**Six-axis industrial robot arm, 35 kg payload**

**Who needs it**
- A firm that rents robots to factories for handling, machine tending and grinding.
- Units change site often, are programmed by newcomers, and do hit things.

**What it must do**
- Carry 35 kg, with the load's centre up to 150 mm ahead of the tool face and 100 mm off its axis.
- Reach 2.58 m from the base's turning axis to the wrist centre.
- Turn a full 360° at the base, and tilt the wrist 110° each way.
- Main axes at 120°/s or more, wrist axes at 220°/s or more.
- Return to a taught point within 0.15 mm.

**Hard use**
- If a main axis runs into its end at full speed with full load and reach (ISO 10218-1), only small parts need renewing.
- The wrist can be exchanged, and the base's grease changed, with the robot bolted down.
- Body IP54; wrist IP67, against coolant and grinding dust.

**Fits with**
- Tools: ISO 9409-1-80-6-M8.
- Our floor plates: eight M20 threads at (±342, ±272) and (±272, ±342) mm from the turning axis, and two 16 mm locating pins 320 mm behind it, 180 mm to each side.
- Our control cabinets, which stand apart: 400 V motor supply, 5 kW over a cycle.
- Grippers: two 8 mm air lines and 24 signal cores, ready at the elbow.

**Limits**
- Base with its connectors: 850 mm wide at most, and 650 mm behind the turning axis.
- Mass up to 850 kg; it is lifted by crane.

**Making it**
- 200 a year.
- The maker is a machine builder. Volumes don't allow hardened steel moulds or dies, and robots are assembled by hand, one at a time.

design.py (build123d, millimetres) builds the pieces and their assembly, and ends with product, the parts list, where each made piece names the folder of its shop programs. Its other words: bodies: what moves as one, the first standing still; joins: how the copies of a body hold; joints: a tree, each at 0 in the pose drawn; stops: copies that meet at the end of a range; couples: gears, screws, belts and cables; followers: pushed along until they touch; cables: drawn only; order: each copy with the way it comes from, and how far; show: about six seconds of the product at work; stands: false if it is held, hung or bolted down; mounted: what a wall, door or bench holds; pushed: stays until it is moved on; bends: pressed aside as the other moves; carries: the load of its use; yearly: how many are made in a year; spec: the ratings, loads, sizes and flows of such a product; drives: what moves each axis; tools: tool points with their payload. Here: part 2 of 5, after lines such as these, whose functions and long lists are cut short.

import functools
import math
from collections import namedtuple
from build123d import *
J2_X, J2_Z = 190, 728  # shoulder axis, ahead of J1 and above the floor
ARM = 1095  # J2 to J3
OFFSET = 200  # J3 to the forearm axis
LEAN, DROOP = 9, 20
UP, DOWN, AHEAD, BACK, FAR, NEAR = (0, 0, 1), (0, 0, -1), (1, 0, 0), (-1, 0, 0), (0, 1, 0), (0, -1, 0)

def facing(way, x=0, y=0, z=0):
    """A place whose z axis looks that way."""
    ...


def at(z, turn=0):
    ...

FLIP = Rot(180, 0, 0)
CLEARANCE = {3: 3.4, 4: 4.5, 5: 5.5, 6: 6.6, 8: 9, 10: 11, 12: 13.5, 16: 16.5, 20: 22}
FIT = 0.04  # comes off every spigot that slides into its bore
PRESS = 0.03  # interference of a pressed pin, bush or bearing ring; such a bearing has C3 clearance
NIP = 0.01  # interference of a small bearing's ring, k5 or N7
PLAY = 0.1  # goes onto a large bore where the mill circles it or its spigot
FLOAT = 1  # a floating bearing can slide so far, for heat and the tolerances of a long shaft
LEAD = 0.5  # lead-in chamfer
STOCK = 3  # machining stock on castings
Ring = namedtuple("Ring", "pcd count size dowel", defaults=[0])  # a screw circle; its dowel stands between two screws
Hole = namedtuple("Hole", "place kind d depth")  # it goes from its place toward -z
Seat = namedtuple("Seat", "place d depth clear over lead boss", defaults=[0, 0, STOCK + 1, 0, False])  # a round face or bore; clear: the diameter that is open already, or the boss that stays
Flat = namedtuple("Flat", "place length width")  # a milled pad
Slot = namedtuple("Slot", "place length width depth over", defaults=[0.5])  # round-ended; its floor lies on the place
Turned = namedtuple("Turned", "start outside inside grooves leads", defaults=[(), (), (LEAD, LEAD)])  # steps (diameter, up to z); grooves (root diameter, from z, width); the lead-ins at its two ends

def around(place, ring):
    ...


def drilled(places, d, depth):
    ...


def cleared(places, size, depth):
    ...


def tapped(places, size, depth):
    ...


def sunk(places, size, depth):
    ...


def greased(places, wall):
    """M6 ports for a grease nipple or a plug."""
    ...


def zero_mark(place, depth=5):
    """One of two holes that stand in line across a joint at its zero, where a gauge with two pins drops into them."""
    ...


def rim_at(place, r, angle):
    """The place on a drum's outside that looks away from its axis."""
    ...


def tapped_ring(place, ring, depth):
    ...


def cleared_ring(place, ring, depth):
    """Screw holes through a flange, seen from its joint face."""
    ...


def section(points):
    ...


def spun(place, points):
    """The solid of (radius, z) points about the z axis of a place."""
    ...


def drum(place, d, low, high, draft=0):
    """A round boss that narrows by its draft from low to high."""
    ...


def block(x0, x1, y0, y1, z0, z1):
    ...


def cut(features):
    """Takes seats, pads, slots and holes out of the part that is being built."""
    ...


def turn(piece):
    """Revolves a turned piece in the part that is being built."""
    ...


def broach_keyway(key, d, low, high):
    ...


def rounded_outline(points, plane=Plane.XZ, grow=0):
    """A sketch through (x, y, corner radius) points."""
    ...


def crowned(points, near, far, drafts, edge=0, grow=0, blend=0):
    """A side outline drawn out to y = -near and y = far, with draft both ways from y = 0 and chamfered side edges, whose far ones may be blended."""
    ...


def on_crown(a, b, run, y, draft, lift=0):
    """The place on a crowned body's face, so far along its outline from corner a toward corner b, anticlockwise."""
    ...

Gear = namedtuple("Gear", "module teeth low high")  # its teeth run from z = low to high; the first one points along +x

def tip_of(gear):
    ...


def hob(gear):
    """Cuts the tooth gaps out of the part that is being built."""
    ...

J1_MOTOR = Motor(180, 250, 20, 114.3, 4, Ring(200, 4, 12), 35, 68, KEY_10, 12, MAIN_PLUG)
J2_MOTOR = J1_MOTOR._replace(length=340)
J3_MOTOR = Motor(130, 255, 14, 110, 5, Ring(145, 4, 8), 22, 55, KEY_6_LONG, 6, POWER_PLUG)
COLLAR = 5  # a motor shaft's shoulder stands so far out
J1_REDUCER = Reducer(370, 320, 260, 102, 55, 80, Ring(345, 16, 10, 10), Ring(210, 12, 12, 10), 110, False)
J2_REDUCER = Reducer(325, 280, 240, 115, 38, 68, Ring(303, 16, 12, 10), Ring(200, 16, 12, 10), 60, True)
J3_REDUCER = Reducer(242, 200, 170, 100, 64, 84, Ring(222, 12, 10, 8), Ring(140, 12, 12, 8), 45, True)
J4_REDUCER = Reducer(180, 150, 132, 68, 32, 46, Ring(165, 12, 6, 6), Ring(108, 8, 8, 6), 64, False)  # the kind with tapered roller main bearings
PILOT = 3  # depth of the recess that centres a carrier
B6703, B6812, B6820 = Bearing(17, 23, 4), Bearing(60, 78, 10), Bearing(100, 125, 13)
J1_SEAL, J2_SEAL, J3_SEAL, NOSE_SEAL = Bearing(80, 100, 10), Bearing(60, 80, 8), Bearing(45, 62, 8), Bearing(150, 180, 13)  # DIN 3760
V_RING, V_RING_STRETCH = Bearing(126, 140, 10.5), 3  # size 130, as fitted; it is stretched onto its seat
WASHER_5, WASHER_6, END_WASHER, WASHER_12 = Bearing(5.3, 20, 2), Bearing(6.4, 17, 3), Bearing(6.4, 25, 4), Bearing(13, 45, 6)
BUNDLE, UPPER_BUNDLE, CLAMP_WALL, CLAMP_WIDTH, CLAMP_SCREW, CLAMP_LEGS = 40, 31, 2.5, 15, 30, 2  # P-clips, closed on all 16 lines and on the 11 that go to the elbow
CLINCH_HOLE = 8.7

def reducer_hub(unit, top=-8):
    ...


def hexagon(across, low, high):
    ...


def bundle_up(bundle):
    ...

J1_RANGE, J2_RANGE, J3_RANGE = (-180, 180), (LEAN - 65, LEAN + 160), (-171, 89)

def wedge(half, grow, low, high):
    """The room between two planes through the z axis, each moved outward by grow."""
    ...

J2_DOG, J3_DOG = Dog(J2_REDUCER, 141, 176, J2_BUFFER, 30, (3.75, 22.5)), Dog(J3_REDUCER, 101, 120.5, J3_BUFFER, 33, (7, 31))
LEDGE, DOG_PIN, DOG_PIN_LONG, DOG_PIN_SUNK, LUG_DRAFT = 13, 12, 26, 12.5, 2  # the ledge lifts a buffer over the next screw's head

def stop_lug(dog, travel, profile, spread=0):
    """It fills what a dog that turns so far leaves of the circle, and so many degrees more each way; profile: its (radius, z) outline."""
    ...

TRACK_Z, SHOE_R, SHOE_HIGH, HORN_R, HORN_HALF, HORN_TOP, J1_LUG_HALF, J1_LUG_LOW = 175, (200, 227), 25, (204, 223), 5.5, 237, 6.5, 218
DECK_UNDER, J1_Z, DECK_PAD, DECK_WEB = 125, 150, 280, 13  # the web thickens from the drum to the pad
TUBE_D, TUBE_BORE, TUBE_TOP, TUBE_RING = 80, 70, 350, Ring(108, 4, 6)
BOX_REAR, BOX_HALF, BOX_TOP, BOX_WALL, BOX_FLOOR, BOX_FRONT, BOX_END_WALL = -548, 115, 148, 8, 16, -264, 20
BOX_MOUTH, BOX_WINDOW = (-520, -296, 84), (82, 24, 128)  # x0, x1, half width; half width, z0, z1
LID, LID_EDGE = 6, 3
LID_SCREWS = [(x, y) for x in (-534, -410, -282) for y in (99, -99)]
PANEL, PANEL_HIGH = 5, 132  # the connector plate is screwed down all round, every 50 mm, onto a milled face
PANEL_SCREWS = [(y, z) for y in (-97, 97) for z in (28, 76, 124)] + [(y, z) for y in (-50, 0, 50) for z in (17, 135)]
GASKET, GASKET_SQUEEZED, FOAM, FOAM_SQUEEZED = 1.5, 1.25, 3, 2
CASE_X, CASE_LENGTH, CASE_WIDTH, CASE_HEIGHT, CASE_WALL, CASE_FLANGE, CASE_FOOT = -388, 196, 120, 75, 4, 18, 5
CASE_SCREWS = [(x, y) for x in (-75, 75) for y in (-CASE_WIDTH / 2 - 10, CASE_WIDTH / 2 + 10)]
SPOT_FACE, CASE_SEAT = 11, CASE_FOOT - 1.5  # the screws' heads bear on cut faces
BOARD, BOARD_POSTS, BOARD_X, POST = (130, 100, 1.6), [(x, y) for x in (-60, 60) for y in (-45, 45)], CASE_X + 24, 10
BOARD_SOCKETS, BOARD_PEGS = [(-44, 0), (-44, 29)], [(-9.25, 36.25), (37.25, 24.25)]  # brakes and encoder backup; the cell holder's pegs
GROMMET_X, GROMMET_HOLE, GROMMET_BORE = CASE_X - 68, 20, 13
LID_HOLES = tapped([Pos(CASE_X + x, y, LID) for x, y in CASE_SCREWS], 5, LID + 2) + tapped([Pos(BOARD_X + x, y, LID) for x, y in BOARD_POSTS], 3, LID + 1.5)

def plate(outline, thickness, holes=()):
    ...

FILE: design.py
def lid_outline():
    with BuildSketch() as lid:
        with Locations(((BOX_REAR + BOX_FRONT - 2) / 2, 0)):
            RectangleRounded(BOX_FRONT - 2 - BOX_REAR, 2 * BOX_HALF - 4, 6)
        with Locations(*LID_SCREWS):
            Circle(CLEARANCE[6] / 2, mode=Mode.SUBTRACT)
        with Locations((GROMMET_X, 0)):
            Circle(GROMMET_HOLE / 2, mode=Mode.SUBTRACT)
    return lid.sketch


def make_box_lid():
    with BuildPart() as lid:
        extrude(lid_outline(), LID)
        chamfer(lid.faces().sort_by(Axis.Z)[-1].outer_wire().edges(), LID_EDGE)
        cut(LID_HOLES)
    return lid.part


def battery_box_outer(stock=0):
    with BuildPart() as box:
        with BuildSketch():
            RectangleRounded(CASE_LENGTH, CASE_WIDTH, 10)
        extrude(amount=CASE_HEIGHT, taper=1.5)
        fillet(box.edges().group_by(Axis.Z)[-1], 5)
        with BuildSketch(Plane.XY.offset(-stock)):
            RectangleRounded(CASE_LENGTH + 2, CASE_WIDTH + 2 * CASE_FLANGE, 11)
        extrude(amount=CASE_FOOT + stock, taper=2)
        with BuildSketch(Plane.XY.offset(CASE_FOOT)):  # the blend from the foot into the long walls
            RectangleRounded(CASE_LENGTH + 1, CASE_WIDTH + 10, 11)
        with BuildSketch(Plane.XY.offset(CASE_FOOT + 8)):
            RectangleRounded(CASE_LENGTH - 2, CASE_WIDTH - 2, 9)
        loft()
    return box.part


def battery_box_core():
    with BuildPart() as core:
        with BuildSketch(Plane.XY.offset(-30)):
            RectangleRounded(CASE_LENGTH - 2 * CASE_WALL + 1.4, CASE_WIDTH - 2 * CASE_WALL + 1.4, 8)
        extrude(amount=CASE_HEIGHT + 30 - CASE_WALL, taper=1.5)
        fillet(core.edges().group_by(Axis.Z)[-1], 3)
    return core.part


CASE_HOLES = cleared([facing(DOWN, x, y) for x, y in CASE_SCREWS], 5, CASE_FOOT + 1)
CASE_SPOT_FACES = [Hole(Pos(x, y, CASE_SEAT + STOCK), "sink", SPOT_FACE, STOCK) for x, y in CASE_SCREWS]
CASE_OPENING = Seat(Pos(BOARD_X - CASE_X, 0, CASE_HEIGHT), 80, CASE_WALL + 1)  # over the brake release buttons


def make_battery_box():
    with BuildPart() as box:
        add(battery_box_outer())
        add(battery_box_core(), mode=Mode.SUBTRACT)
        cut([CASE_OPENING] + CASE_SPOT_FACES + CASE_HOLES)
    return box.part


def make_button_plug():
    """It snaps into the top of the battery box, whose inside lies on z = 0, and has a knob to pull it out by."""
    r, top = CASE_OPENING.d / 2, CASE_WALL + 3
    with BuildPart() as plug:
        revolve(section([(0, 2), (r - 5, 2), (r - 5, -3), (r, -3), (r + 2, 0), (r, 0), (r, CASE_WALL), (r + 4, CASE_WALL), (r + 2, top), (12, top),
            (10, top + 6), (14, top + 14), (0, top + 14)]), Axis.Z)
    return plug.part


def box_gasket_outline():
    with BuildSketch() as gasket:
        RectangleRounded(CASE_LENGTH + 2, CASE_WIDTH + 2 * CASE_FLANGE, 11)
        RectangleRounded(CASE_LENGTH - 2 * CASE_WALL - 4, CASE_WIDTH - 2 * CASE_WALL, 8, mode=Mode.SUBTRACT)
        with Locations(*CASE_SCREWS):
            Circle(CLEARANCE[5] / 2, mode=Mode.SUBTRACT)
    return gasket.sketch


def make_box_gasket():
    return plate(box_gasket_outline(), GASKET)


def make_service_board():
    with BuildPart() as board:
        with BuildSketch():
            Rectangle(*BOARD[:2])
            with Locations(*BOARD_POSTS):
                Circle(1.6, mode=Mode.SUBTRACT)
            with Locations(*BOARD_PEGS):
                Circle(1.3, mode=Mode.SUBTRACT)
        extrude(amount=BOARD[2])
    return board.part


def make_board_post():
    with BuildPart() as post:
        hexagon(5.5, 0, POST)
        add(drum(Location(), 3, 0, -6))
        add(drum(Location(), 3, POST, POST - 6), mode=Mode.SUBTRACT)
    return post.part


def make_grommet():
    r, lip = GROMMET_HOLE / 2, GROMMET_HOLE / 2 + 2
    with BuildPart() as grommet:
        revolve(section([(GROMMET_BORE / 2, -3), (r, -3), (lip, 0), (r, 0), (r, LID), (lip, LID), (r, LID + 3), (GROMMET_BORE / 2, LID + 3)]), Axis.Z)
    return grommet.part


# the connector plate; its x is the base's y, and its y points down
PANEL_AT = facing(BACK, BOX_REAR - GASKET_SQUEEZED)
SOCKET_Z = sum(BOX_WINDOW[1:]) / 2
UPPER_ROW, LOWER_ROW = SOCKET_Z + 27, SOCKET_Z - 27
Housing = namedtuple("Housing", "y z length cutout screws")  # of a heavy-duty connector
HOUSINGS = [Housing(16, UPPER_ROW, 140, 112, 130), Housing(40, LOWER_ROW, 93, 65, 83)]  # power, size 24B; signal, size 10B
HOUSING_WIDTH, HOUSING_CUTOUT, HOUSING_SCREWS, HOUSING_FLANGE, HOUSING_HIGH, HOUSING_INSIDE = 43, 35, 32, 4, 28, 22
BULKHEAD, BULKHEAD_BODY, BULKHEAD_INSIDE = 16, 19, 24  # M16 x 1.5
BASE_PORTS = {"user": (-70, UPPER_ROW), "air 1": (-30, LOWER_ROW), "air 2": (-62, LOWER_ROW)}
SOCKET_SCREWS = [Pos(housing.y, -housing.z, PANEL) * p for housing in HOUSINGS for p in GridLocations(housing.screws, HOUSING_SCREWS, 2, 2)]
PANEL_HOLES = tapped(SOCKET_SCREWS, 4, PANEL + 2) + tapped([Pos(y, -z, PANEL) for y, z in BASE_PORTS.values()], BULKHEAD, PANEL + 5)


def panel_outline(gasket=False):
    with BuildSketch() as panel:
        with Locations((0, -SOCKET_Z)):
            RectangleRounded(2 * BOX_HALF - 12, PANEL_HIGH, 6)
            if gasket:
                RectangleRounded(2 * BOX_WINDOW[0], BOX_WINDOW[2] - BOX_WINDOW[1], 4, mode=Mode.SUBTRACT)
        for housing in [] if gasket else HOUSINGS:
            with Locations((housing.y, -housing.z)):
                RectangleRounded(housing.cutout, HOUSING_CUTOUT, 2, mode=Mode.SUBTRACT)
        with Locations(*[(y, -z) for y, z in PANEL_SCREWS]):
            Circle(CLEARANCE[5] / 2, mode=Mode.SUBTRACT)
    return panel.sketch


def make_connector_plate():
    return plate(panel_outline(), PANEL, PANEL_HOLES)


def make_connector_gasket():
    return plate(panel_outline(True), GASKET)


def main_socket(housing):
    with BuildPart() as socket:
        with BuildSketch():
            RectangleRounded(housing.length, HOUSING_WIDTH, 4)
            with GridLocations(housing.screws, HOUSING_SCREWS, 2, 2):
                Circle(CLEARANCE[4] / 2, mode=Mode.SUBTRACT)
        extrude(amount=HOUSING_FLANGE)
        with BuildSketch():
            RectangleRounded(housing.cutout + 6, HOUSING_WIDTH - 1, 5)
        extrude(amount=HOUSING_HIGH)
        with BuildSketch(Plane.XY.offset(HOUSING_HIGH)):
            RectangleRounded(housing.cutout, HOUSING_CUTOUT, 3)
        extrude(amount=-HOUSING_HIGH / 2, mode=Mode.SUBTRACT)
        with BuildSketch():
            RectangleRounded(housing.cutout - 1, HOUSING_CUTOUT - 1, 3)
        extrude(amount=-HOUSING_INSIDE)
    return socket.part


def bulkhead(bore):
    with BuildPart() as port:
        hexagon(BULKHEAD_BODY, 0, 5)
        turn(Turned(-BULKHEAD_INSIDE, [(BULKHEAD - 3, -12), (BULKHEAD, 16)]))
        add(drum(Location(), bore, 16, 4), mode=Mode.SUBTRACT)
    return port.part


# ---------------------------------------------------------------- turret
SHOULDER = [(-292, 400, 50), (305, 400, 50), (487, 615, 50), (487, 897, 70), (300, 1003, 70), (-20, 1003, 70), (-292, 750, 70)]  # side outline: x, z, corner radius
SHOULDER_NEAR, SHOULDER_FAR, SHOULDER_DRAFTS, SHOULDER_EDGE = 290, 345, (1, 3.5), 24
SHOULDER_WALL, CHEEK = 7, 12
SKIRT_R, SKIRT_LOW = 254, 217
HOOD_SEAM, HOOD_LAP, HOOD_WALL, HOOD_SHEET, HOOD_BLEND, TAPE = 925, 32, 3.5, 5, 6, 19  # the hood's rim lies in the plane y + z = HOOD_SEAM
HOOD_AT = Location(Plane((0, 0, HOOD_SEAM), x_dir=AHEAD, z_dir=(0, 1, 1)))
NOTCH = (J2_X - 95, J2_X + 95, 588)  # lets the cutter reach the J2 motor seat
# A flange stands inward all round the shoulder's opening, under the plane of the hood's rim, and keeps the open shell from warping
LIP_UNDER, LIP_THICK = 17, 7
LIP_OPENING = [(-10, -85, 55), (290, -85, 55), (445, 35, 55), (420, 465, 75), (-230, 465, 75), (-240, 240, 75)]  # in that plane: x, y, corner radius
CHEEK_RIBS, CHEEK_RIB, CHEEK_RIB_FOOT = [(-58, 595), (-125, 560)], 8, 120  # direction from J1 and top of each; their thickness; the radius at which they start
HAUNCH_FROM, HAUNCH_ARC, HAUNCH = -155, 140, 6  # thickens the corner between skirt and shoulder floor under the cheek
J2_Y, J2_BOSS, J2_BOSS_Y, J2_FLARE, J2_PAD, J2_MOTOR_Y = -317, 194, -323, 248, 262, -270
J2_FLOOR, J2_HOLD_DOWN, J2_SEAT, J2_SINK = -296, 155, 238, 13
J1_SEAT, GEAR_LOW, GEAR_ROOF, DECK_Z, J1_MOTOR_Z = J1_Z + J1_REDUCER.seat, 270, 305, 338, 340
CENTRE_GEAR, J1_PINION = Gear(2.5, 86, 0, 24), Gear(2.5, 26, 39, 67)
J1_MOTOR_Y = CENTRE_GEAR.module * (CENTRE_GEAR.teeth + J1_PINION.teeth) / 2
J1_MOTOR_AT = facing(DOWN, 0, J1_MOTOR_Y, J1_MOTOR_Z)
J1_BEARING_Z, J1_SEAL_Z, J1_WEB, DECK_HOLD_DOWN = GEAR_ROOF + 3, GEAR_ROOF + 18, (240, 251), 218
J2_AT, J2_MOTOR_AT = facing(FAR, J2_X, J2_Y, J2_Z), facing(NEAR, J2_X, J2_MOTOR_Y, J2_Z)
BRACKET, BRACKET_Y, BRACKET_HEIGHT, BRACKET_WIDTH, BRACKET_CLAMP_Z = 5, -bundle_up(BUNDLE), 300, 130, 285
BRACKET_SCREWS = [(x, -80) for x in (-45, 45)] + [(0, -68)]
J2_GREASE = [(0, 106), (0, -106)]  # in at the top and out at the bottom, beside the motor
EYES, EYE_BOSS, EYE_DEEP = [on_crown(SHOULDER[4], SHOULDER[5], run, -170, SHOULDER_DRAFTS[0]) for run in (55, 265)], 52, 48  # for two M20 eye bolts, over the folded robot's centre of mass
J2_DOG_AT, J2_TRAVEL = at(-J2_REDUCER.front, -90), [a - LEAN for a in J2_RANGE]  # the dog stands in line with the arm
WEEP, SEAL_STOP = (12, 8), 4  # width and depth of the slot under the J2 and J3 motors; the shoulder in their seal holders
ZERO_PAD = (44, 8, 30)  # the pads at J2's seam that carry its zero marks: width, height, length

# the cable bridges: span from the joint's axis to the return tube, y of the link, its half widths and half depth, and the two legs
Bridge = namedtuple("Bridge", "ahead up link wide narrow deep stub_end tube waist neck collar collar_y collar_high spigot ring")
BRIDGE_WALL, STUB_R, STUB_BORE, SPIGOT_HIGH, BRIDGE_FLARE = 5, 66, 112, 5, 55
WAIST_FROM, WAIST_TO = 56, 110  # this far from the link the return tube narrows, and leaves the arm room to crush a stop's buffer
ARM_FACE_LOW, ARM_FACE_HIGH, MOUTH_HIGH, STUB_GAP = -560, -530, 10, 3.5
LOWER_BRIDGE = Bridge(-308, -130, -682, 76, 75, 46, ARM_FACE_LOW - MOUTH_HIGH - STUB_GAP, 54, 29, 70, 92, -SHOULDER_NEAR - 1, 26, 142, Ring(163, 4, 8, 6))
ELBOW_HALF = 218
UPPER_BRIDGE = Bridge(51, 245, -652, 75, 57, 46, ARM_FACE_HIGH - MOUTH_HIGH - STUB_GAP, 46, 43, 48, 75, -ELBOW_HALF - 1, 28, 102, Ring(126, 4, 6, 6))
LOWER_COLLAR = facing(NEAR, J2_X + LOWER_BRIDGE.ahead, LOWER_BRIDGE.collar_y, J2_Z + LOWER_BRIDGE.up)
UPPER_COLLAR = facing(NEAR, UPPER_BRIDGE.ahead, UPPER_BRIDGE.collar_y, UPPER_BRIDGE.up)


def bridge_angle(bridge):
    return math.degrees(math.atan2(bridge.up, bridge.ahead))


def bridge_span(bridge):
    return math.hypot(bridge.ahead, bridge.up)


def collar_seats(place, bridge):
    return [Seat(place, 2 * bridge.collar + 8, clear=bridge.spigot - 10), Seat(place, bridge.spigot + PLAY, 20, bridge.spigot - 2 * STOCK, lead=LEAD)]


def collar_clock(place, bridge):
    return place * at(0, bridge_angle(bridge))


def collar_screws(place, bridge):
    return around(collar_clock(place, bridge), bridge.ring)


def turret_outer():
    with BuildPart() as turret:
        add(crowned(SHOULDER, SHOULDER_NEAR, SHOULDER_FAR, SHOULDER_DRAFTS, SHOULDER_EDGE))
        add(drum(Location(), 2 * SKIRT_R, SKIRT_LOW - 25, 460))
        add(spun(facing(NEAR, J2_X, 0, J2_Z), [(0, SHOULDER_NEAR - 25), (J2_FLARE + 13, SHOULDER_NEAR - 25), (J2_FLARE + 12, SHOULDER_NEAR - 5),
            (J2_BOSS + 14, SHOULDER_NEAR + 14),
            (J2_BOSS + 1, SHOULDER_NEAR + 22), (J2_BOSS, -J2_BOSS_Y), (J2_BOSS - 10, -J2_BOSS_Y), (J2_BOSS - 14, -J2_FLOOR), (J2_PAD / 2 + 6, -J2_FLOOR),
            (J2_PAD / 2, -J2_BOSS_Y), (0, -J2_BOSS_Y)]))
        add(drum(LOWER_COLLAR, 2 * LOWER_BRIDGE.collar + 4, -4, STOCK, 5))
        step, floor = J2_REDUCER.front - 2, J2_REDUCER.front + J2_FLOOR - J2_Y + 2
        add(J2_AT * J2_DOG_AT * stop_lug(J2_DOG, J2_TRAVEL, [(J2_DOG.inner + 2, LEDGE + 1), (J2_DOG.outer - 1, LEDGE + 1), (J2_DOG.outer, step), (J2_BOSS - 6, step),
            (J2_BOSS - 6, floor), (J2_PAD / 2 - 2, floor), (J2_PAD / 2 - 2, step), (J2_DOG.inner + 1, step)]))
        with BuildSketch(facing(NEAR, J2_X + J2_BOSS, J2_BOSS_Y + ZERO_PAD[2] + 4, J2_Z)):
            RectangleRounded(2 * ZERO_PAD[1], ZERO_PAD[0], 3)
        extrude(amount=ZERO_PAD[2] + 4, taper=1)
    return turret.part


def turret_cores():
    inside, case, pad, floor = SKIRT_R - SHOULDER_WALL - 1, J1_REDUCER.body / 2 - STOCK, J1_MOTOR_Z + STOCK, SHOULDER[0][1] + SHOULDER_WALL
    with BuildPart() as upper:  # the shoulder's room, over the gear case
        add(crowned(SHOULDER, SHOULDER_NEAR - CHEEK, SHOULDER_FAR - SHOULDER_WALL, SHOULDER_DRAFTS, SHOULDER_EDGE, -SHOULDER_WALL))
        add(drum(Location(), 2 * inside, J1_WEB[1], 470))
        revolve(section([(0, J1_SEAT), (case + 36, J1_SEAT), (case + 36, J1_WEB[1]), (case + 30, J1_SEAT + 32), (case + 12, J1_SEAT + 36),
            (case + 10, GEAR_ROOF + 6), (case + 2, GEAR_ROOF + 11), (108, GEAR_ROOF + 11), (100, DECK_Z), (0, DECK_Z)]), Axis.Z, mode=Mode.SUBTRACT)
        add(drum(Pos(0, J1_MOTOR_Y), 124, J1_WEB[0], GEAR_ROOF + 5), mode=Mode.SUBTRACT)
        with BuildSketch(Plane.XY.offset(GEAR_ROOF + 2)):
            with Locations((0, J1_MOTOR_Y)):
                RectangleRounded(J1_MOTOR.frame - 4, J1_MOTOR.frame - 4, 20)
        extrude(amount=pad - GEAR_ROOF - 2, mode=Mode.SUBTRACT)
        add(block(-45, 45, J1_MOTOR_Y, SKIRT_R, GEAR_ROOF - 15, J1_MOTOR_Z - 3), mode=Mode.SUBTRACT)  # ties the motor's pad to the skirt, and feeds it from a riser
        add(drum(facing(FAR, J2_X, 0, J2_Z), J2_SEAT + 24, -SHOULDER_NEAR, J2_MOTOR_Y + STOCK, 30), mode=Mode.SUBTRACT)
        for x, low in ((J2_X - 125, J1_WEB[0]), (J2_X + 95, 400)):  # ribs from the J2 boss down to the deck
            with BuildSketch(Plane.YZ.offset(x)):
                Polygon((-SHOULDER_NEAR, low), (-195, low), (-195, 420), (-SHOULDER_NEAR + 8, J2_Z - 40), (-SHOULDER_NEAR, J2_Z - 40), align=None)
            extrude(amount=4.5, both=True, mode=Mode.SUBTRACT)
        with BuildSketch(Plane.XZ.rotated((0, 0, HAUNCH_FROM))):
            Polygon((inside + 1, floor - 72), (inside + 1, floor), (inside + 74, floor), (inside + 16, floor + 11), (inside - HAUNCH + 4, floor + 11),
                (inside - HAUNCH, floor + 7), (inside - HAUNCH, floor - 22), align=None)
        revolve(axis=Axis.Z, revolution_arc=HAUNCH_ARC, mode=Mode.SUBTRACT)
        for angle, top in CHEEK_RIBS:  # ribs that tie the cheek to the skirt and the gear case
            reach = (SHOULDER_NEAR - CHEEK / 2) / math.sin(math.radians(-angle))
            with BuildSketch(Plane.XZ.rotated((0, 0, angle))):
                Polygon((CHEEK_RIB_FOOT, J1_WEB[0]), (reach, J1_WEB[0]), (reach, top), (CHEEK_RIB_FOOT, GEAR_ROOF + 9), align=None)
            extrude(amount=CHEEK_RIB / 2, both=True, mode=Mode.SUBTRACT)
        with BuildSketch(Plane(HOOD_AT).offset(-LIP_UNDER)):
            Rectangle(1200, 1200)
            add(rounded_outline(LIP_OPENING, Plane.XY), mode=Mode.SUBTRACT)
        extrude(amount=-LIP_THICK, mode=Mode.SUBTRACT)
        add([drum(eye, EYE_BOSS + 16, 0, -EYE_DEEP, 10) for eye in EYES], mode=Mode.SUBTRACT)
        add(drum(J2_MOTOR_AT, J2_MOTOR.pilot - 2 * STOCK, -10, 80))
        add(drum(LOWER_COLLAR, LOWER_BRIDGE.spigot - 2 * STOCK, -30, 40))
        add(HOOD_AT * block(-400, 600, -150, 550, HOOD_LAP * math.sqrt(0.5), 350))
        add(block(NOTCH[0], NOTCH[1], SHOULDER_FAR - 20, SHOULDER_FAR + 5, NOTCH[2], NOTCH[2] + 60))
    with BuildPart() as lower:  # the gear room, and the skirt under the web
        revolve(section([(0, SKIRT_LOW - 40), (SKIRT_R + 2, SKIRT_LOW - 40), (SKIRT_R + 2, SKIRT_LOW), (inside, SKIRT_LOW), (inside, J1_WEB[0]),
            (case + 40, J1_WEB[0]), (case + 32, J1_SEAT - STOCK), (case, J1_SEAT - STOCK), (case, GEAR_ROOF - 6), (case - 6, GEAR_ROOF),
            (TUBE_D / 2 + 6, GEAR_ROOF), (TUBE_D / 2 + 6, pad + 5), (0, pad + 5)]), Axis.Z)
        add(drum(Pos(0, J1_MOTOR_Y), J1_MOTOR.pilot - 16, GEAR_LOW - 8, pad + 5))
        add(drum(Pos(0, J1_MOTOR_Y), 60, GEAR_LOW - 20, GEAR_LOW))
        lug = spun(Location(), [(HORN_R[0] - 2, J1_LUG_LOW), (SKIRT_R, J1_LUG_LOW), (SKIRT_R, J1_WEB[1]), (HORN_R[0] - 8, J1_WEB[1])])
        add(lug & wedge(J1_LUG_HALF, 0, J1_LUG_LOW, J1_WEB[1]), mode=Mode.SUBTRACT)
    return [upper.part, lower.part]


def weep_slot(seat, motor):
    """It leads down from the pilot bore and out under the motor's flange, so that grease which passes the seal never stands against the motor's"""
    inner, outer = motor.pilot / 2 - WEEP[1], motor.frame / 2 + WEEP[1]
    return Slot(seat * at(-WEEP[1], 90) * Pos((inner + outer) / 2, 0), outer - inner, *WEEP)


J1_SEAT_AT = facing(DOWN, z=J1_SEAT)
TURRET_UNDERSIDE = [Seat(J1_SEAT_AT, J1_REDUCER.flange + 24, clear=J1_REDUCER.body - 10),
    Seat(J1_SEAT_AT, J1_REDUCER.body + PLAY, J1_REDUCER.length - J1_REDUCER.seat + 2, J1_REDUCER.body - 2 * STOCK, lead=LEAD),
                    Seat(facing(DOWN, z=GEAR_ROOF), B6820.outside, J1_BEARING_Z + B6820.width + FLOAT - GEAR_ROOF, TUBE_D + 12, 1, LEAD),
                    Seat(facing(DOWN, z=J1_BEARING_Z + B6820.width), B6820.outside - 10, 2, TUBE_D + 12, 1),
                    Seat(facing(DOWN, z=J1_SEAL_Z), J1_SEAL.outside, J1_SEAL.width, TUBE_D + 12, 1, LEAD)]
TURRET_DECK = [Flat(Pos(0, J1_MOTOR_Y, J1_MOTOR_Z), J1_MOTOR.frame - 2, J1_MOTOR.frame - 2), Seat(Pos(0, J1_MOTOR_Y, J1_MOTOR_Z), J1_MOTOR.pilot + PLAY,
    J1_MOTOR.boss + 1, J1_MOTOR.pilot - 16, lead=LEAD)]
J2_FACE = facing(NEAR, J2_X, J2_Y, J2_Z)
# The carrier's recess and the motor's pilot bore are cut in one set-up, so that motor and reducer share their axis
TURRET_OUTSIDE = [Seat(J2_FACE * at(PILOT), J2_PAD + 6, clear=J2_MOTOR.pilot - 10), Seat(J2_FACE * at(PILOT), J2_REDUCER.carrier, PILOT, J2_MOTOR.pilot - 10,
    lead=LEAD), Seat(J2_FACE, J2_MOTOR.pilot, J2_MOTOR_Y - J2_Y + 1, J2_MOTOR.pilot - 2 * STOCK, lead=LEAD), *collar_seats(LOWER_COLLAR, LOWER_BRIDGE)]
J2_INNER = J2_MOTOR_AT * FLIP
TURRET_INSIDE = [Seat(J2_INNER, J2_SEAT + 4, clear=J2_MOTOR.pilot - 10), Seat(J2_INNER, J2_MOTOR.pilot, 1, J2_MOTOR.pilot - 4, lead=LEAD),
    *sunk(around(J2_INNER, J2_REDUCER.output), J2_REDUCER.output.size, J2_SINK), weep_slot(J2_INNER, J2_MOTOR)]
# holes for the mill's clamping screws, which are then plugged
DECK_HOLD_DOWNS = [Pos(*polar(DECK_HOLD_DOWN, a), J1_WEB[1]) for a in (-8, 8, 24, 40, 56, 124, 133, 142)]
TURRET_HOLD_DOWNS = [facing(NEAR, J2_X, J2_FLOOR, J2_Z) * Pos(*polar(J2_HOLD_DOWN, a)) for a in (-15, 60, 120, 180)]
J2_PORTS = [J2_INNER * Pos(x, -y) for x, y in J2_GREASE]


def hood_screws(lift):
    top = [on_crown(SHOULDER[4], SHOULDER[5], run, HOOD_SEAM + HOOD_LAP / 2 - SHOULDER[4][1], SHOULDER_DRAFTS[0], lift) for run in (60, 260)]
    rear = [on_crown(SHOULDER[5], SHOULDER[6], 250, 120, SHOULDER_DRAFTS[1], lift)]
    return top + rear + [facing(FAR, x, SHOULDER_FAR + lift, HOOD_SEAM + HOOD_LAP / 2 - SHOULDER_FAR) for x in (-210, 40, 370)]


J1_NIPPLE, J1_VENT = (Pos(x, 0, GEAR_ROOF + 11) for x in (-132, 132))
TURRET_HOLES = (tapped_ring(J1_SEAT_AT, J1_REDUCER.case, 18) + tapped(around(J1_MOTOR_AT * FLIP, J1_MOTOR.ring), J1_MOTOR.ring.size, 23) + cleared_ring(J2_FACE,
    J2_REDUCER.output, J2_MOTOR_Y - J2_Y - J2_SINK)
                + tapped(around(J2_INNER, J2_MOTOR.ring), J2_MOTOR.ring.size, 23) + cleared_ring(collar_clock(LOWER_COLLAR, LOWER_BRIDGE), LOWER_BRIDGE.ring, CHEEK + 1)
                + tapped([Pos(x, y, DECK_Z) for x, y in BRACKET_SCREWS], 6, 13) + tapped(hood_screws(0), 5, SHOULDER_WALL + 2) + tapped([J1_NIPPLE, J1_VENT], 6, 13)
                + tapped(DECK_HOLD_DOWNS, 10, J1_WEB[1] - J1_WEB[0] + 3) + tapped(TURRET_HOLD_DOWNS, 10, 22) + greased(J2_PORTS, J2_MOTOR_Y - J2_Y) + tapped(EYES, 20, 30)
                + zero_mark(rim_at(at(SKIRT_LOW + 10), SKIRT_R, 90)) + zero_mark(facing(AHEAD, J2_X + J2_BOSS + ZERO_PAD[1] - 0.4, J2_BOSS_Y + 10, J2_Z)))


def make_turret():
    with BuildPart() as turret:
        add(turret_outer())
        for core in turret_cores():
            add(core, mode=Mode.SUBTRACT)
        cut(TURRET_UNDERSIDE + TURRET_DECK + TURRET_OUTSIDE + TURRET_INSIDE + TURRET_HOLES)
    return turret.part


def seal_holder(motor, seal):
    """It is bonded into the motor's pilot bore. The seal of the reducer's input goes in from the motor's side, lip first, and is renewed that way."""
    length = SEAL_STOP + seal.width + 2
    return Turned(0, [(motor.pilot - FIT, length)], [(seal.outside - 2 * SEAL_STOP, SEAL_STOP), (seal.outside, length)])


J2_HOLDER, J3_HOLDER = seal_holder(J2_MOTOR, J2_SEAL), seal_holder(J3_MOTOR, J3_SEAL)


def make_j2_seal_holder():
    return shaft(J2_HOLDER)


def make_j3_seal_holder():
    return shaft(J3_HOLDER)


def hood_form(grow):
    """The shoulder's outline without its lower front facet, which would lock the hood on its tool."""
    outline = [SHOULDER[0], (SHOULDER[2][0], *SHOULDER[0][1:]), *SHOULDER[3:]]
    return HOOD_AT.inverse() * crowned(outline, 150, SHOULDER_FAR + grow, SHOULDER_DRAFTS, SHOULDER_EDGE, grow, HOOD_BLEND)


HOOD_HOLES = cleared([HOOD_AT.inverse() * p for p in hood_screws(FOAM_SQUEEZED + HOOD_WALL)], 5, HOOD_WALL + 1)


def make_shoulder_hood():
    with BuildPart() as hood:
        add(hood_form(FOAM_SQUEEZED + HOOD_WALL))
        split(bisect_by=Plane.XY)
        add(hood_form(FOAM_SQUEEZED), mode=Mode.SUBTRACT)
        cut(HOOD_HOLES)
    return hood.part


def foam_tape(outer, inner, screws):
    """The band that is stuck inside a cover's rim."""
    with BuildPart() as tape:
        add(outer)
        split(bisect_by=Plane.XY.offset(0.5))
        split(bisect_by=Plane.XY.offset(0.5 + TAPE), keep=Keep.BOTTOM)
        add(inner, mode=Mode.SUBTRACT)
        cut(cleared(screws, 5, FOAM + 3))
    return tape.part


def make_hood_seal():
    return foam_tape(hood_form(FOAM_SQUEEZED), hood_form(FOAM_SQUEEZED - FOAM), [HOOD_AT.inverse() * p for p in hood_screws(FOAM)])


CENTRE_RING, CENTRE_SINK, CENTRE_BORE = Ring(134, 6, 6), 7, TUBE_D + 6
CENTRE_BLANK = Turned(-4, [(100 - FIT, 0), (tip_of(CENTRE_GEAR), CENTRE_GEAR.high), (B6820.bore + 6, J1_BEARING_Z - GEAR_LOW),
    (B6820.bore + PRESS, J1_BEARING_Z - GEAR_LOW + B6820.width - 1)], [(CENTRE_BORE, J1_BEARING_Z - GEAR_LOW + B6820.width - 1)])
CENTRE_HOLES = cleared_ring(at(CENTRE_GEAR.high), CENTRE_RING, CENTRE_GEAR.high) + sunk(around(at(CENTRE_GEAR.high), CENTRE_RING), CENTRE_RING.size,
    CENTRE_SINK)


def make_centre_gear():
    with BuildPart() as gear:
        turn(CENTRE_BLANK)
        hob(CENTRE_GEAR)
        cut(CENTRE_HOLES)
    return gear.part


J1_INPUT_HOLES = tapped_ring(at(J1_Z - GEAR_LOW) * FLIP, CENTRE_RING, 10)


def make_j1_input():
    unit = J1_REDUCER
    with BuildPart() as sleeve:
        reducer_hub(unit)
        add(drum(Location(), CENTRE_RING.pcd + 20, -unit.length, J1_Z - GEAR_LOW))
        add(drum(Location(), CENTRE_BORE, 0, J1_Z - GEAR_LOW), mode=Mode.SUBTRACT)
        cut([Seat(at(J1_Z - GEAR_LOW) * FLIP, 100, 5), *J1_INPUT_HOLES])
    return sleeve.part


def pinion_blank(gear, motor, hub, recess=0, bearing=None):
    """A pinion on a long hub, drawn against the motor shaft's shoulder by an end screw."""
    end = gear.high + (0 if recess else 2)
    neck = [(hub, gear.low - 3 - bearing.width), (bearing.bore + NIP, gear.low - 2), (bearing.bore + 2, gear.low)] if bearing else [(hub, gear.low)]
    outside = neck + [(tip_of(gear), gear.high)] + ([] if recess else [(hub, end)])
    return Turned(COLLAR, outside, [(motor.shaft, end - recess), (END_WASHER.outside + 1, end)] if recess else [(motor.shaft, end)])


def pinion(gear, motor, blank):
    with BuildPart() as part:
        turn(blank)
        hob(gear)
        broach_keyway(motor.key, motor.shaft, blank.start, blank.outside[-1][1])
    return part.part


J1_PINION_BLANK = pinion_blank(J1_PINION, J1_MOTOR, 54)


def make_j1_pinion():
    return pinion(J1_PINION, J1_MOTOR, J1_PINION_BLANK)


BRACKET_FOOT, BRACKET_BEND, BRACKET_WINDOW = 68, 5, (76, 24)  # the window straddles the cable tube

BRACKET_HOLES = drilled([facing(FAR, CLAMP_SCREW, 0, BRACKET_CLAMP_Z)], CLINCH_HOLE, BRACKET + 1)


def make_clamp_bracket():
    """Its upright face lies in y = 0, and its foot on z = 0."""
    with BuildPart() as bracket:
        with BuildSketch(Plane.YZ):
            Polygon((-BRACKET_FOOT, 0), (0, 0), (0, BRACKET_HEIGHT), (-BRACKET, BRACKET_HEIGHT), (-BRACKET, BRACKET), (-BRACKET_FOOT, BRACKET), align=None)
        extrude(amount=BRACKET_WIDTH / 2, both=True)
        fillet(bracket.edges().filter_by(Axis.X).sort_by_distance((0, 0, 0))[0], BRACKET_BEND + BRACKET)
        fillet(bracket.edges().filter_by(Axis.X).sort_by_distance((0, -BRACKET, BRACKET))[0], BRACKET_BEND)
        cut(cleared([Pos(x, y - BRACKET_Y, BRACKET) for x, y in BRACKET_SCREWS], 6, BRACKET + 1) + BRACKET_HOLES)
        Box(BRACKET_WINDOW[0], 2 * BRACKET_WINDOW[1], 2 * BRACKET_WINDOW[1], mode=Mode.SUBTRACT)
    return bracket.part


# ---------------------------------------------------------------- cable bridges
def bridge_link(bridge, inset):
    """The oval link with its two domed ends; x runs from the joint's axis to the return tube."""
    span, deep = bridge_span(bridge), bridge.deep - inset
    with BuildPart() as link:
        for x, wide in ((0, bridge.wide), (span, bridge.narrow)):
            with BuildSketch(Plane.YZ.offset(x)):
                with Locations((bridge.link, 0)):
                    Ellipse(deep, wide - inset)
        loft(ruled=True)
        for x, wide, way in ((0, bridge.wide, -1), (span, bridge.narrow, 1)):
            with BuildSketch(Plane.YZ.offset(x), mode=Mode.PRIVATE) as half:
                with Locations((bridge.link, 0)):
                    Ellipse(deep, wide - inset)
                split(bisect_by=Plane.XZ, keep=Keep.BOTTOM)
            revolve(Plane.YZ.offset(x) * half.sketch_local, Axis((x, 0, 0), (0, way, 0)), 180)
    return link.part


def bridge_outer(bridge):
    end, top = bridge.collar_y + SPIGOT_HIGH + STOCK, bridge.collar_y - bridge.collar_high
    with BuildPart() as body:
        add(bridge_link(bridge, 0))
        add(spun(facing(FAR), [(0, bridge.link), (STUB_R, bridge.link), (STUB_R, bridge.stub_end + 30), (0, bridge.stub_end + 50)]))
        add(spun(facing(FAR, bridge_span(bridge)), [(0, bridge.link), (bridge.tube, bridge.link), (bridge.tube, bridge.link + WAIST_FROM),
            (bridge.waist, bridge.link + WAIST_TO), (bridge.waist, top - BRIDGE_FLARE), (bridge.neck, top - 5), (bridge.collar - 3, top),
            (bridge.collar, top + 3), (bridge.collar, end + 30), (0, end + 55)]))
    return body.part


def bridge_core(bridge):
    face, end, top, mouth = bridge.collar_y + STOCK, bridge.collar_y + SPIGOT_HIGH + STOCK, bridge.collar_y - bridge.collar_high, bridge.stub_end + STOCK
    (stub, tube, waist, neck), spigot = (r - BRIDGE_WALL for r in (STUB_R, bridge.tube, bridge.waist, bridge.neck)), bridge.spigot / 2 + STOCK
    with BuildPart() as core:
        add(bridge_link(bridge, BRIDGE_WALL))
        add(spun(facing(FAR), [(0, bridge.link), (stub, bridge.link), (stub, mouth - 35), (STUB_BORE / 2, mouth - 15), (STUB_BORE / 2, mouth), (STUB_R + 1, mouth),
            (STUB_R + 1, bridge.stub_end + 52), (0, bridge.stub_end + 52)]))
        add(spun(facing(FAR, bridge_span(bridge)), [(0, bridge.link), (tube, bridge.link), (tube, bridge.link + WAIST_FROM - 1), (waist, bridge.link + WAIST_TO - 1),
            (waist, top - BRIDGE_FLARE + 2), (neck, top - 2), (neck, end), (spigot, end), (spigot, face), (bridge.collar + 1, face), (bridge.collar + 1, end + 57), (0, end + 57)]))
    return core.part


def bridge_features(bridge):
    """The collar, and in the same set-up the stub's seat for its V-ring."""
    face, stub = facing(FAR, bridge_span(bridge), bridge.collar_y), facing(FAR, 0, bridge.stub_end)
    return [Seat(face * at(SPIGOT_HIGH), bridge.spigot + 10, clear=2 * bridge.neck - 14), Seat(face * at(SPIGOT_HIGH), 2 * bridge.collar + 4, SPIGOT_HIGH,
        bridge.spigot - FIT, lead=LEAD, boss=True), *tapped_ring(face, bridge.ring, 2 * bridge.ring.size + 3),
            Seat(stub, 2 * STUB_R + 4, clear=STUB_BORE - 4), Seat(stub, 2 * STUB_R + 4, V_RING.width - STUB_GAP, V_RING.bore, lead=LEAD, boss=True)]


def cable_bridge(bridge):
    with BuildPart() as body:
        add(bridge_outer(bridge))
        add(bridge_core(bridge), mode=Mode.SUBTRACT)
        cut(bridge_features(bridge))
    return body.part


def make_lower_bridge():
    return cable_bridge(LOWER_BRIDGE)


def make_upper_bridge():
    return cable_bridge(UPPER_BRIDGE)


# The V-ring on the bridge's stub runs on this ring's face, so the two need not be concentric
MOUTH_RING = Ring(153, 4, 6)
BRIDGE_RING = Turned(0, [(168, MOUTH_HIGH)], [(STUB_BORE, MOUTH_HIGH)], leads=(2, 2))
BRIDGE_RING_HOLES = tapped_ring(FLIP, MOUTH_RING, MOUTH_HIGH + 2)


def make_bridge_ring():
    with BuildPart() as ring:
        turn(BRIDGE_RING)
        cut(BRIDGE_RING_HOLES)
    return ring.part


# ---------------------------------------------------------------- lower arm; z runs from J2 to J3
ARM_WIDE, ARM_NARROW, ARM_TAPER, ARM_SWEEP = 174, 132, (380, 1000), (520, 880)
ARM_INNER, ARM_BULGE, ARM_PARTING, ARM_CHAMFER, ARM_WALL = (-385, -335), (660, 940), -400, 25, 8
J2_HUB, J2_HUB_Y, J2_RING_Y = 190, -326, -420
ARM_STEP, ARM_STEP_Z = 5, (92, 116)  # the outer face steps back above the J2 mouth
ARM_GATE, ARM_GATE_Z = (44, 14), 350  # the foot of the gate, which is milled flush with the front flank
J3_Y, J3_HUB, J3_RING_Y, J3_MARK = -245, 128, -359, 150
J2_SEAT_Y, J3_SEAT_Y = J2_Y - J2_REDUCER.seat, J3_Y - J3_REDUCER.seat
HATCH_Z, HATCH, HATCH_RIM, HATCH_Y, HATCH_THICK = 450, (140, 340), 24, -381, 4
HATCH_SCREWS = [(x * (HATCH[0] + HATCH_RIM) / 2, z) for x in (1, -1) for z in (-150, -50, 50, 150)]
HATCH_AT = facing(FAR, 0, HATCH_Y, HATCH_Z)
# bosses on the outer wall, under the hatch, for two clamps and the earth lug
ARM_BOSS_Y = ARM_FACE_LOW + 28
ARM_CLAMPS = [facing(FAR, CLAMP_SCREW, ARM_BOSS_Y, HATCH_Z + z) for z in (-45, 45)]
ARM_EARTH = facing(FAR, -45, ARM_BOSS_Y, HATCH_Z - 90) * at(0, 90)


def blend(z, span, first, last):
    t = min(max((z - span[0]) / (span[1] - span[0]), 0), 1)
    return first + (last - first) * t * t * (3 - 2 * t)


def arm_section(z, inset=0, half=False):
    """The beam's chamfered section; it is widest at the parting."""
    wide, face = blend(z, ARM_TAPER, ARM_WIDE, ARM_NARROW) - inset, blend(z, ARM_SWEEP, blend(z, ARM_STEP_Z, ARM_FACE_LOW, ARM_FACE_LOW + ARM_STEP), ARM_FACE_HIGH) + inset
    edge, inner = ARM_CHAMFER - 0.6 * inset, blend(z, ARM_BULGE, *ARM_INNER) - inset
    side = [(wide - 3 - edge, face), (wide - 3, face + edge), (wide, ARM_PARTING - inset), (wide - 1.5, inner - 10 + 0.6 * inset),
        (wide - 12 + 0.6 * inset, inner)]
    other = [(0, inner), (0, face)] if half else [(-x, y) for x, y in side[::-1]]
    return Face(Wire.make_polygon([(x, y, z) for x, y in side + other]))


def arm_beam(inset):
    stations = [ARM_TAPER[0] + (ARM_TAPER[1] - ARM_TAPER[0]) * k / 12 for k in range(13)]
    with BuildPart() as beam:
        loft([arm_section(z, inset) for z in stations])
        loft([arm_section(z, inset) for z in (0, *ARM_STEP_Z, ARM_TAPER[0])], ruled=True)
        extrude(arm_section(ARM, inset), ARM - ARM_TAPER[1], dir=DOWN)
        revolve(arm_section(0, inset, True), Axis((0, 0, 0), FAR), 180)
        revolve(arm_section(ARM, inset, True), Axis((0, 0, ARM), NEAR), 180)
    return beam.part


def arm_outer():
    with BuildPart() as arm:
        add(arm_beam(0))
        add(spun(facing(FAR), [(0, ARM_PARTING - 60), (ARM_WIDE - 8, ARM_PARTING - 60), (J2_HUB + 1, ARM_PARTING), (J2_HUB - 1, J2_HUB_Y), (0, J2_HUB_Y)]))
        add(drum(facing(FAR, z=ARM), 2 * J3_HUB + 4, ARM_PARTING + 2, J3_SEAT_Y + STOCK, 1.5))
        with BuildSketch(HATCH_AT * at(-8)):
            RectangleRounded(HATCH[0] + 2 * HATCH_RIM, HATCH[1] + 2 * HATCH_RIM, 30)
        extrude(amount=8 + STOCK, taper=3)
        with BuildSketch(facing(FAR, J2_HUB, ARM_PARTING)) as pad:
            RectangleRounded(2 * ZERO_PAD[1] + 8, ZERO_PAD[0], 3)
        extrude(pad.sketch, J2_HUB_Y - ARM_PARTING, taper=1)
        extrude(-pad.sketch.face(), 12, taper=1)
    return arm.part


def arm_core():
    j2, j3 = J2_REDUCER.body / 2 - STOCK, J3_REDUCER.body / 2 - STOCK
    with BuildPart() as core:
        add(arm_beam(ARM_WALL))
        add([drum(facing(FAR), 2 * J2_HUB - 8, J2_RING_Y, J2_HUB_Y), drum(facing(FAR, z=ARM), 2 * ARM_NARROW, J3_RING_Y, J3_SEAT_Y)], mode=Mode.SUBTRACT)
        with BuildSketch(HATCH_AT):
            RectangleRounded(HATCH[0] + 2 * HATCH_RIM, HATCH[1] + 2 * HATCH_RIM, 30)
        extrude(amount=-19, mode=Mode.SUBTRACT)
        with BuildSketch(HATCH_AT * at(-25)):
            RectangleRounded(*HATCH, 20)
        extrude(amount=60)
        add([drum(place, 34, ARM_FACE_LOW - ARM_BOSS_Y, 0, 12) for place in [*ARM_CLAMPS, ARM_EARTH]], mode=Mode.SUBTRACT)
        add(spun(facing(FAR), [(0, J2_RING_Y - 5), (j2, J2_RING_Y - 5), (j2, J2_SEAT_Y + STOCK), (J2_HUB - 12, J2_SEAT_Y + STOCK), (J2_HUB - 11, J2_HUB_Y + 35),
            (0, J2_HUB_Y + 35)]))
        add(drum(facing(FAR, z=ARM), 2 * j3, J3_RING_Y - 5, J3_SEAT_Y + 40))
        for z, face in ((0, ARM_FACE_LOW), (ARM, ARM_FACE_HIGH)):
            add(drum(facing(FAR, z=z), 2 * STUB_R - 6, face - 35, face + 20))
    return core.part


J2_HUB_AT, J3_HUB_AT = facing(FAR, 0, J2_SEAT_Y), facing(FAR, 0, J3_SEAT_Y, ARM)
MOUTHS = [facing(NEAR, 0, ARM_FACE_LOW), facing(NEAR, 0, ARM_FACE_HIGH, ARM)]
ARM_INSIDE = [Seat(J2_HUB_AT, J2_REDUCER.flange + 7, clear=J2_REDUCER.body - 10), Seat(J2_HUB_AT, J2_REDUCER.body + PLAY, J2_SEAT_Y - J2_RING_Y + 1,
    J2_REDUCER.body - 2 * STOCK, lead=LEAD),
              Seat(J3_HUB_AT, 2 * J3_HUB + 6, clear=J3_REDUCER.body - 10), Seat(J3_HUB_AT, J3_REDUCER.body + PLAY, J3_REDUCER.length - J3_REDUCER.seat + 2,
                  J3_REDUCER.body - 2 * STOCK, lead=LEAD),
              Flat(HATCH_AT, HATCH[0] + 2 * HATCH_RIM + 4, HATCH[1] + 2 * HATCH_RIM + 4)]
MOUTH_HOLES = [hole for mouth in MOUTHS for hole in cleared_ring(mouth, MOUTH_RING, ARM_WALL)]
ARM_HOLES = (tapped_ring(J2_HUB_AT, J2_REDUCER.case, 24) + tapped_ring(J3_HUB_AT, J3_REDUCER.case, 18) + tapped([HATCH_AT * Pos(x, y) for x, y in HATCH_SCREWS], 6, 13)
             + tapped([*ARM_CLAMPS, ARM_EARTH], 6, 12) + zero_mark(facing(AHEAD, J2_HUB + ZERO_PAD[1] + 3, J2_HUB_Y - 10))
             + zero_mark(rim_at(facing(NEAR, 0, J3_RING_Y + 6, ARM), ARM_NARROW - 1, J3_MARK)))


def make_lower_arm():
    with BuildPart() as arm:
        add(arm_outer())
        with Locations((ARM_WIDE, ARM_PARTING, ARM_GATE_Z)):
            Box(5, ARM_GATE[1], ARM_GATE[0], align=(Align.MAX, Align.CENTER, Align.CENTER))
        add(arm_core(), mode=Mode.SUBTRACT)
        cut(ARM_INSIDE + MOUTH_HOLES + ARM_HOLES)
    return arm.part


def hatch_outline():
    with BuildSketch() as hatch:
        RectangleRounded(HATCH[0] + 2 * HATCH_RIM - 3, HATCH[1] + 2 * HATCH_RIM - 3, 28)
        with Locations(*HATCH_SCREWS):
            Circle(CLEARANCE[6] / 2, mode=Mode.SUBTRACT)
    return hatch.sketch


def make_arm_hatch():
    return plate(hatch_outline(), HATCH_THICK)


# ---------------------------------------------------------------- elbow; the origin lies on J3, and x runs along the forearm
ELBOW = [(241, -51, 110), (241, 371, 28), (-150, 338, 40), (-236, 160, 450), (-236, -65, 170), (-98, -217, 160), (107, -200, 300)]
ELBOW_DRAFT, ELBOW_EDGE, ELBOW_WALL, ELBOW_CHEEK = 1, 14, 8, 14
CREASE, CREASE_R, FACET = 222, 50, 10  # both sides lean in by so many degrees above a rounded crease, which lies level so high over J3
RIB_ANGLES, RIB, RIB_Y, RIM_THICK, SILL = (12, 42, 128, 184, 232, 310), 12, -152, 14, (34, 50, 60)  # ribs on the cheek, a rim inside both sides of the opening, and a sill along each end wall
CAP_AT = Location(Plane((-17, 0, 345), x_dir=FAR, z_dir=Vector(UP).rotate(Axis.Y, -56.5)))  # the rim of the rear cover
CAP_LAP, CAP_WALL, CAP_SHEET, CAP_DRAFT = 22, 2.95, 4, 3
J3_BOSS, J3_BOSS_Y, J3_FLOOR, J3_PAD, J3_MOTOR_Y, J3_SINK, J3_HOLD_DOWN = 130, -300, -230, 186, -208, 17, 109
J3_TURN = 15  # the carrier's screws stand between the motor's
J3_GREASE, J3_COUNTERBORE = [(0, 78), (0, -78)], 21  # in at the top and out at the bottom, on the carrier
J3_DOG_AT, J3_TRAVEL = at(-J3_REDUCER.front, -90), [-a - LEAN - DROOP for a in J3_RANGE[::-1]]  # the dog stands at the arm's tip
J3_STOP_AT, BUTTRESS = facing(FAR, y=J3_Y) * J3_DOG_AT, (147, 12)  # the boss is thicker behind the stop's lug: to this radius, and so many degrees past its ends
J3_AT, J3_MOTOR_AT = facing(FAR, y=J3_Y) * at(0, J3_TURN), facing(NEAR, y=J3_MOTOR_Y)
WINDOW, WINDOW_RING, WINDOW_LID = 236, Ring(262, 6, 5), 3
WINDOW_AT = facing(FAR, y=ELBOW_HALF)
J4_SEAT_X, SNOUT_R, SNOUT_FLARE = 300, 123, 144
SNOUT_BACKING, BACKING_X = 350, 224  # the front wall is thicker round the snout
J4_X = J4_SEAT_X + J4_REDUCER.seat
PLATE_X, MOTOR_X, GEAR_ROOM, PLATE_SPIGOT, PLATE_RING, NOSE_RING = 200, 180, 200, 206, Ring(226, 6, 6, 6), Ring(222, 16, 6)
PLATE_TURN = 30  # the plate's screws stand between the motors
SNOUT = facing(AHEAD, z=OFFSET)
COLLAR_PAD = 28  # the cheek's thickness under the bridge's screws
ELBOW_CLAMP = facing(FAR, -45, RIB_Y, UPPER_BRIDGE.up + CLAMP_SCREW) * Rot(0, 0, -90)
ELBOW_PORTS = {name: on_crown(ELBOW[0], ELBOW[1], z - ELBOW[0][1], 174, ELBOW_DRAFT) for name, z in (("user", 250), ("air 1", 190), ("air 2", 130))}
RIM_PAD = 18  # a flat, half raised and half sunk in the slanted rim, in line with each port, on which a drill starts square
RIM_PADS = [facing(BACK, *Plane(CAP_AT).offset(CAP_LAP).intersect(Axis(place.position, BACK))) for place in ELBOW_PORTS.values()]
BADGE, BADGE_SCREWS, BADGE_X, BADGE_Y = (140, 72, 2), [(62, 0), (-62, 0)], 243, 52
BADGE_AT = facing(AHEAD, BADGE_X, BADGE_Y)


def facet(side, half):
    up = Vector(UP).rotate(Axis.Y, -DROOP)
    return Plane(up * CREASE + (0, side * half, 0), z_dir=Vector(0, side, 0) + up * math.tan(math.radians(FACET)))


def side_edges(part, creases=False):
    """The edges round both sides of the elbow, or the creases across them."""
    edges = [edge for face in part.faces() if abs(face.normal_at().Y) > 0.9 for edge in face.edges()]
    return [edge for edge in edges if edges.count(edge) == 1 + creases]


def elbow_form(grow=0, cheek=None):
    near, far = ELBOW_HALF + (-cheek if cheek else grow), ELBOW_HALF + grow
    with BuildPart() as form:
        add(crowned(ELBOW, near, far, (ELBOW_DRAFT, ELBOW_DRAFT), grow=grow))
        split(bisect_by=facet(-1, near), keep=Keep.BOTTOM)
        split(bisect_by=facet(1, far), keep=Keep.BOTTOM)
        fillet(side_edges(form.part, True), CREASE_R + grow)
        fillet(side_edges(form.part), ELBOW_EDGE + grow)
    return form.part


def elbow_outer():
    with BuildPart() as elbow:
        add(elbow_form())
        add(spun(SNOUT, [(0, 230), (SNOUT_FLARE + 8, 230), (SNOUT_FLARE - 6, 246), (SNOUT_R + 4, 284), (SNOUT_R, 286), (SNOUT_R, J4_SEAT_X + 35),
            (0, J4_SEAT_X + 60)]))
        add(spun(facing(NEAR), [(0, ELBOW_HALF - 4), (J3_BOSS + 12, ELBOW_HALF - 4), (J3_BOSS + 3, ELBOW_HALF + 6), (J3_BOSS + 1, -J3_BOSS_Y),
            (J3_BOSS - 6, -J3_BOSS_Y), (J3_BOSS - 8, -J3_FLOOR), (J3_PAD / 2 + 4, -J3_FLOOR), (J3_PAD / 2, PILOT + STOCK - J3_Y), (0, PILOT + STOCK - J3_Y)]))
        add(drum(UPPER_COLLAR, 2 * UPPER_BRIDGE.collar + 8, -24, STOCK, 5))
        floor, step, rim, cheek = (J3_REDUCER.front - J3_Y + y for y in (J3_FLOOR + 2, J3_Y - 1, J3_BOSS_Y, 2 - ELBOW_HALF))
        # the lug passes 2 over the dog's ledges, and presses the upper 32 of the buffer
        add(J3_STOP_AT * stop_lug(J3_DOG, J3_TRAVEL, [(J3_PAD / 2 - 2, floor), (J3_BOSS - 2, floor), (J3_BOSS - 2, LEDGE + 2), (J3_DOG.inner + 2, LEDGE + 2),
            (J3_DOG.inner + 1, step), (J3_PAD / 2 - 2, step)]))
        add(J3_STOP_AT * stop_lug(J3_DOG, J3_TRAVEL, [(J3_BOSS - 3, cheek), (BUTTRESS[0] + 2, cheek), (BUTTRESS[0], rim), (J3_BOSS - 3, rim)], BUTTRESS[1]))
        pad, high = BADGE_X + STOCK, BADGE[1] / 2 + 3
        add(crowned([(pad - 20, -high, 0), (pad, -high, 0), (pad, high, 0), (pad - 20, high, 0)], BADGE[0] / 2 - BADGE_Y + 2, BADGE[0] / 2 + BADGE_Y + 2,
            (ELBOW_DRAFT, ELBOW_DRAFT)))
    return elbow.part


def elbow_core():
    room, bore = GEAR_ROOM / 2, J4_REDUCER.body / 2 - STOCK
    with BuildPart() as core:
        add(elbow_form(-ELBOW_WALL, ELBOW_CHEEK))
        with BuildSketch(facing(FAR, y=-ELBOW_HALF)):
            with Locations(*[at(0, -angle) * Pos(J3_PAD / 2 + 4) for angle in RIB_ANGLES]):
                Rectangle(400, RIB + 2, align=(Align.MIN, Align.CENTER))
        extrude(amount=ELBOW_HALF + RIB_Y, taper=1, mode=Mode.SUBTRACT)
        add([CAP_AT * block(*sorted((side * RIB_Y, -side * ELBOW_HALF)), -450, 450, CAP_LAP - RIM_THICK, CAP_LAP) for side in (1, -1)], mode=Mode.SUBTRACT)
        add([block(x, x + SILL[2], -ELBOW_HALF, ELBOW_HALF, *SILL[:2]) for x in (ELBOW[4][0], ELBOW[0][0] - SILL[2])], mode=Mode.SUBTRACT)
        add(block(PLATE_X + 2, ELBOW[0][0], -ELBOW_HALF, 0, OFFSET - 2 * RIB, OFFSET), mode=Mode.SUBTRACT)
        add(drum(UPPER_COLLAR, 2 * UPPER_BRIDGE.collar + 8, 0, -COLLAR_PAD, 15), mode=Mode.SUBTRACT)
        add(drum(SNOUT, 2 * SNOUT_R + 8, 240, PLATE_X - STOCK, 5), mode=Mode.SUBTRACT)
        add(drum(SNOUT, SNOUT_BACKING, 240, BACKING_X, 30), mode=Mode.SUBTRACT)
        add(drum(facing(FAR), J3_PAD + 110, -ELBOW_HALF, J3_MOTOR_Y + STOCK + 8, 65), mode=Mode.SUBTRACT)
        add(drum(ELBOW_CLAMP, 34, -60, 0, 6), mode=Mode.SUBTRACT)
        add(spun(SNOUT, [(0, PLATE_X - 10), (room, PLATE_X - 10), (room, J4_SEAT_X - 27), (room - 4, J4_SEAT_X - 23), (bore, J4_SEAT_X - 23),
            (bore, J4_SEAT_X + STOCK), (SNOUT_R + 1, J4_SEAT_X + STOCK), (SNOUT_R + 1, J4_SEAT_X + 62), (0, J4_SEAT_X + 62)]))
        add([drum(J3_MOTOR_AT, J3_MOTOR.pilot - 2 * STOCK, -10, 80), drum(J3_MOTOR_AT, J3_PAD, -STOCK, -40)])
        add(drum(UPPER_COLLAR, UPPER_BRIDGE.spigot - 2 * STOCK, -30, 40))
        add(drum(WINDOW_AT, WINDOW, -20, 40))
        add(CAP_AT * block(-250, 250, -450, 450, CAP_LAP, 200))
        add([drum(place, RIM_PAD, 0, RIM_PAD / 2) for place in RIM_PADS])
        add([drum(place, RIM_PAD, 0, -RIM_PAD / 2) for place in RIM_PADS], mode=Mode.SUBTRACT)
        add(block(ELBOW[4][0] - 1, ELBOW[4][0] + 14, -70, 70, 52, 90))  # lets the cutter reach the motor plate's seat
    return core.part


J3_FACE, J3_INNER, J4_SEAT_AT, PLATE_SEAT = J3_AT * FLIP, J3_MOTOR_AT * FLIP, SNOUT * at(J4_SEAT_X), facing(BACK, PLATE_X, 0, OFFSET) * at(0, PLATE_TURN)
J3_SCREWS = around(J3_INNER * at(0, J3_TURN), J3_REDUCER.output)
# As at J2, the carrier's recess and the motor's pilot bore are cut in one set-up
ELBOW_OUTSIDE = [Seat(J3_FACE * at(PILOT), J3_PAD + 6, clear=J3_MOTOR.pilot - 10), Seat(J3_FACE * at(PILOT), J3_REDUCER.carrier, PILOT, J3_MOTOR.pilot - 10,
    lead=LEAD), Seat(J3_FACE, J3_MOTOR.pilot, J3_MOTOR_Y - J3_Y + 1, J3_MOTOR.pilot - 2 * STOCK, lead=LEAD), *collar_seats(UPPER_COLLAR, UPPER_BRIDGE)]
ELBOW_INSIDE = [Seat(J3_INNER, J3_PAD - 2, clear=J3_MOTOR.pilot - 10), Seat(J3_INNER, J3_MOTOR.pilot, 1, J3_MOTOR.pilot - 4, lead=LEAD),
    *[Hole(place, "sink", J3_COUNTERBORE, J3_SINK) for place in J3_SCREWS], weep_slot(J3_INNER, J3_MOTOR)]
J3_PORTS = [J3_INNER * at(0, J3_TURN) * Pos(x, -y) for x, y in J3_GREASE]
# The J4 reducer's bore and the motor plate's set the centres of the wrist's spur gears, so both have half the usual play
ELBOW_FRONT = [Seat(J4_SEAT_AT, 2 * SNOUT_R + 4, clear=J4_REDUCER.body - 10), Seat(J4_SEAT_AT, J4_REDUCER.body + PLAY / 2, 24, J4_REDUCER.body - 2 * STOCK,
    lead=LEAD), Flat(BADGE_AT, BADGE[0] + 10, BADGE[1] + 12)]
ELBOW_REAR = [Seat(PLATE_SEAT, 2 * SNOUT_R + 6, clear=GEAR_ROOM - 4), Seat(PLATE_SEAT, PLATE_SPIGOT + PLAY / 2, 11, GEAR_ROOM, lead=1)]
ELBOW_HOLD_DOWNS = [facing(NEAR, y=J3_FLOOR) * Pos(*polar(J3_HOLD_DOWN, a)) for a in (75, 150, 335)]  # for the mill's clamping screws, and then plugged
RIM_WAYS = drilled(RIM_PADS, 11, 2 * RIM_THICK)  # through the rim, in line with the ports, which also take such screws


def cap_screws(lift):
    return [on_crown(ELBOW[i], ELBOW[i + 1], run, y, ELBOW_DRAFT, lift) for i, run in ((1, 267), (3, 124)) for y in (130, -130)]
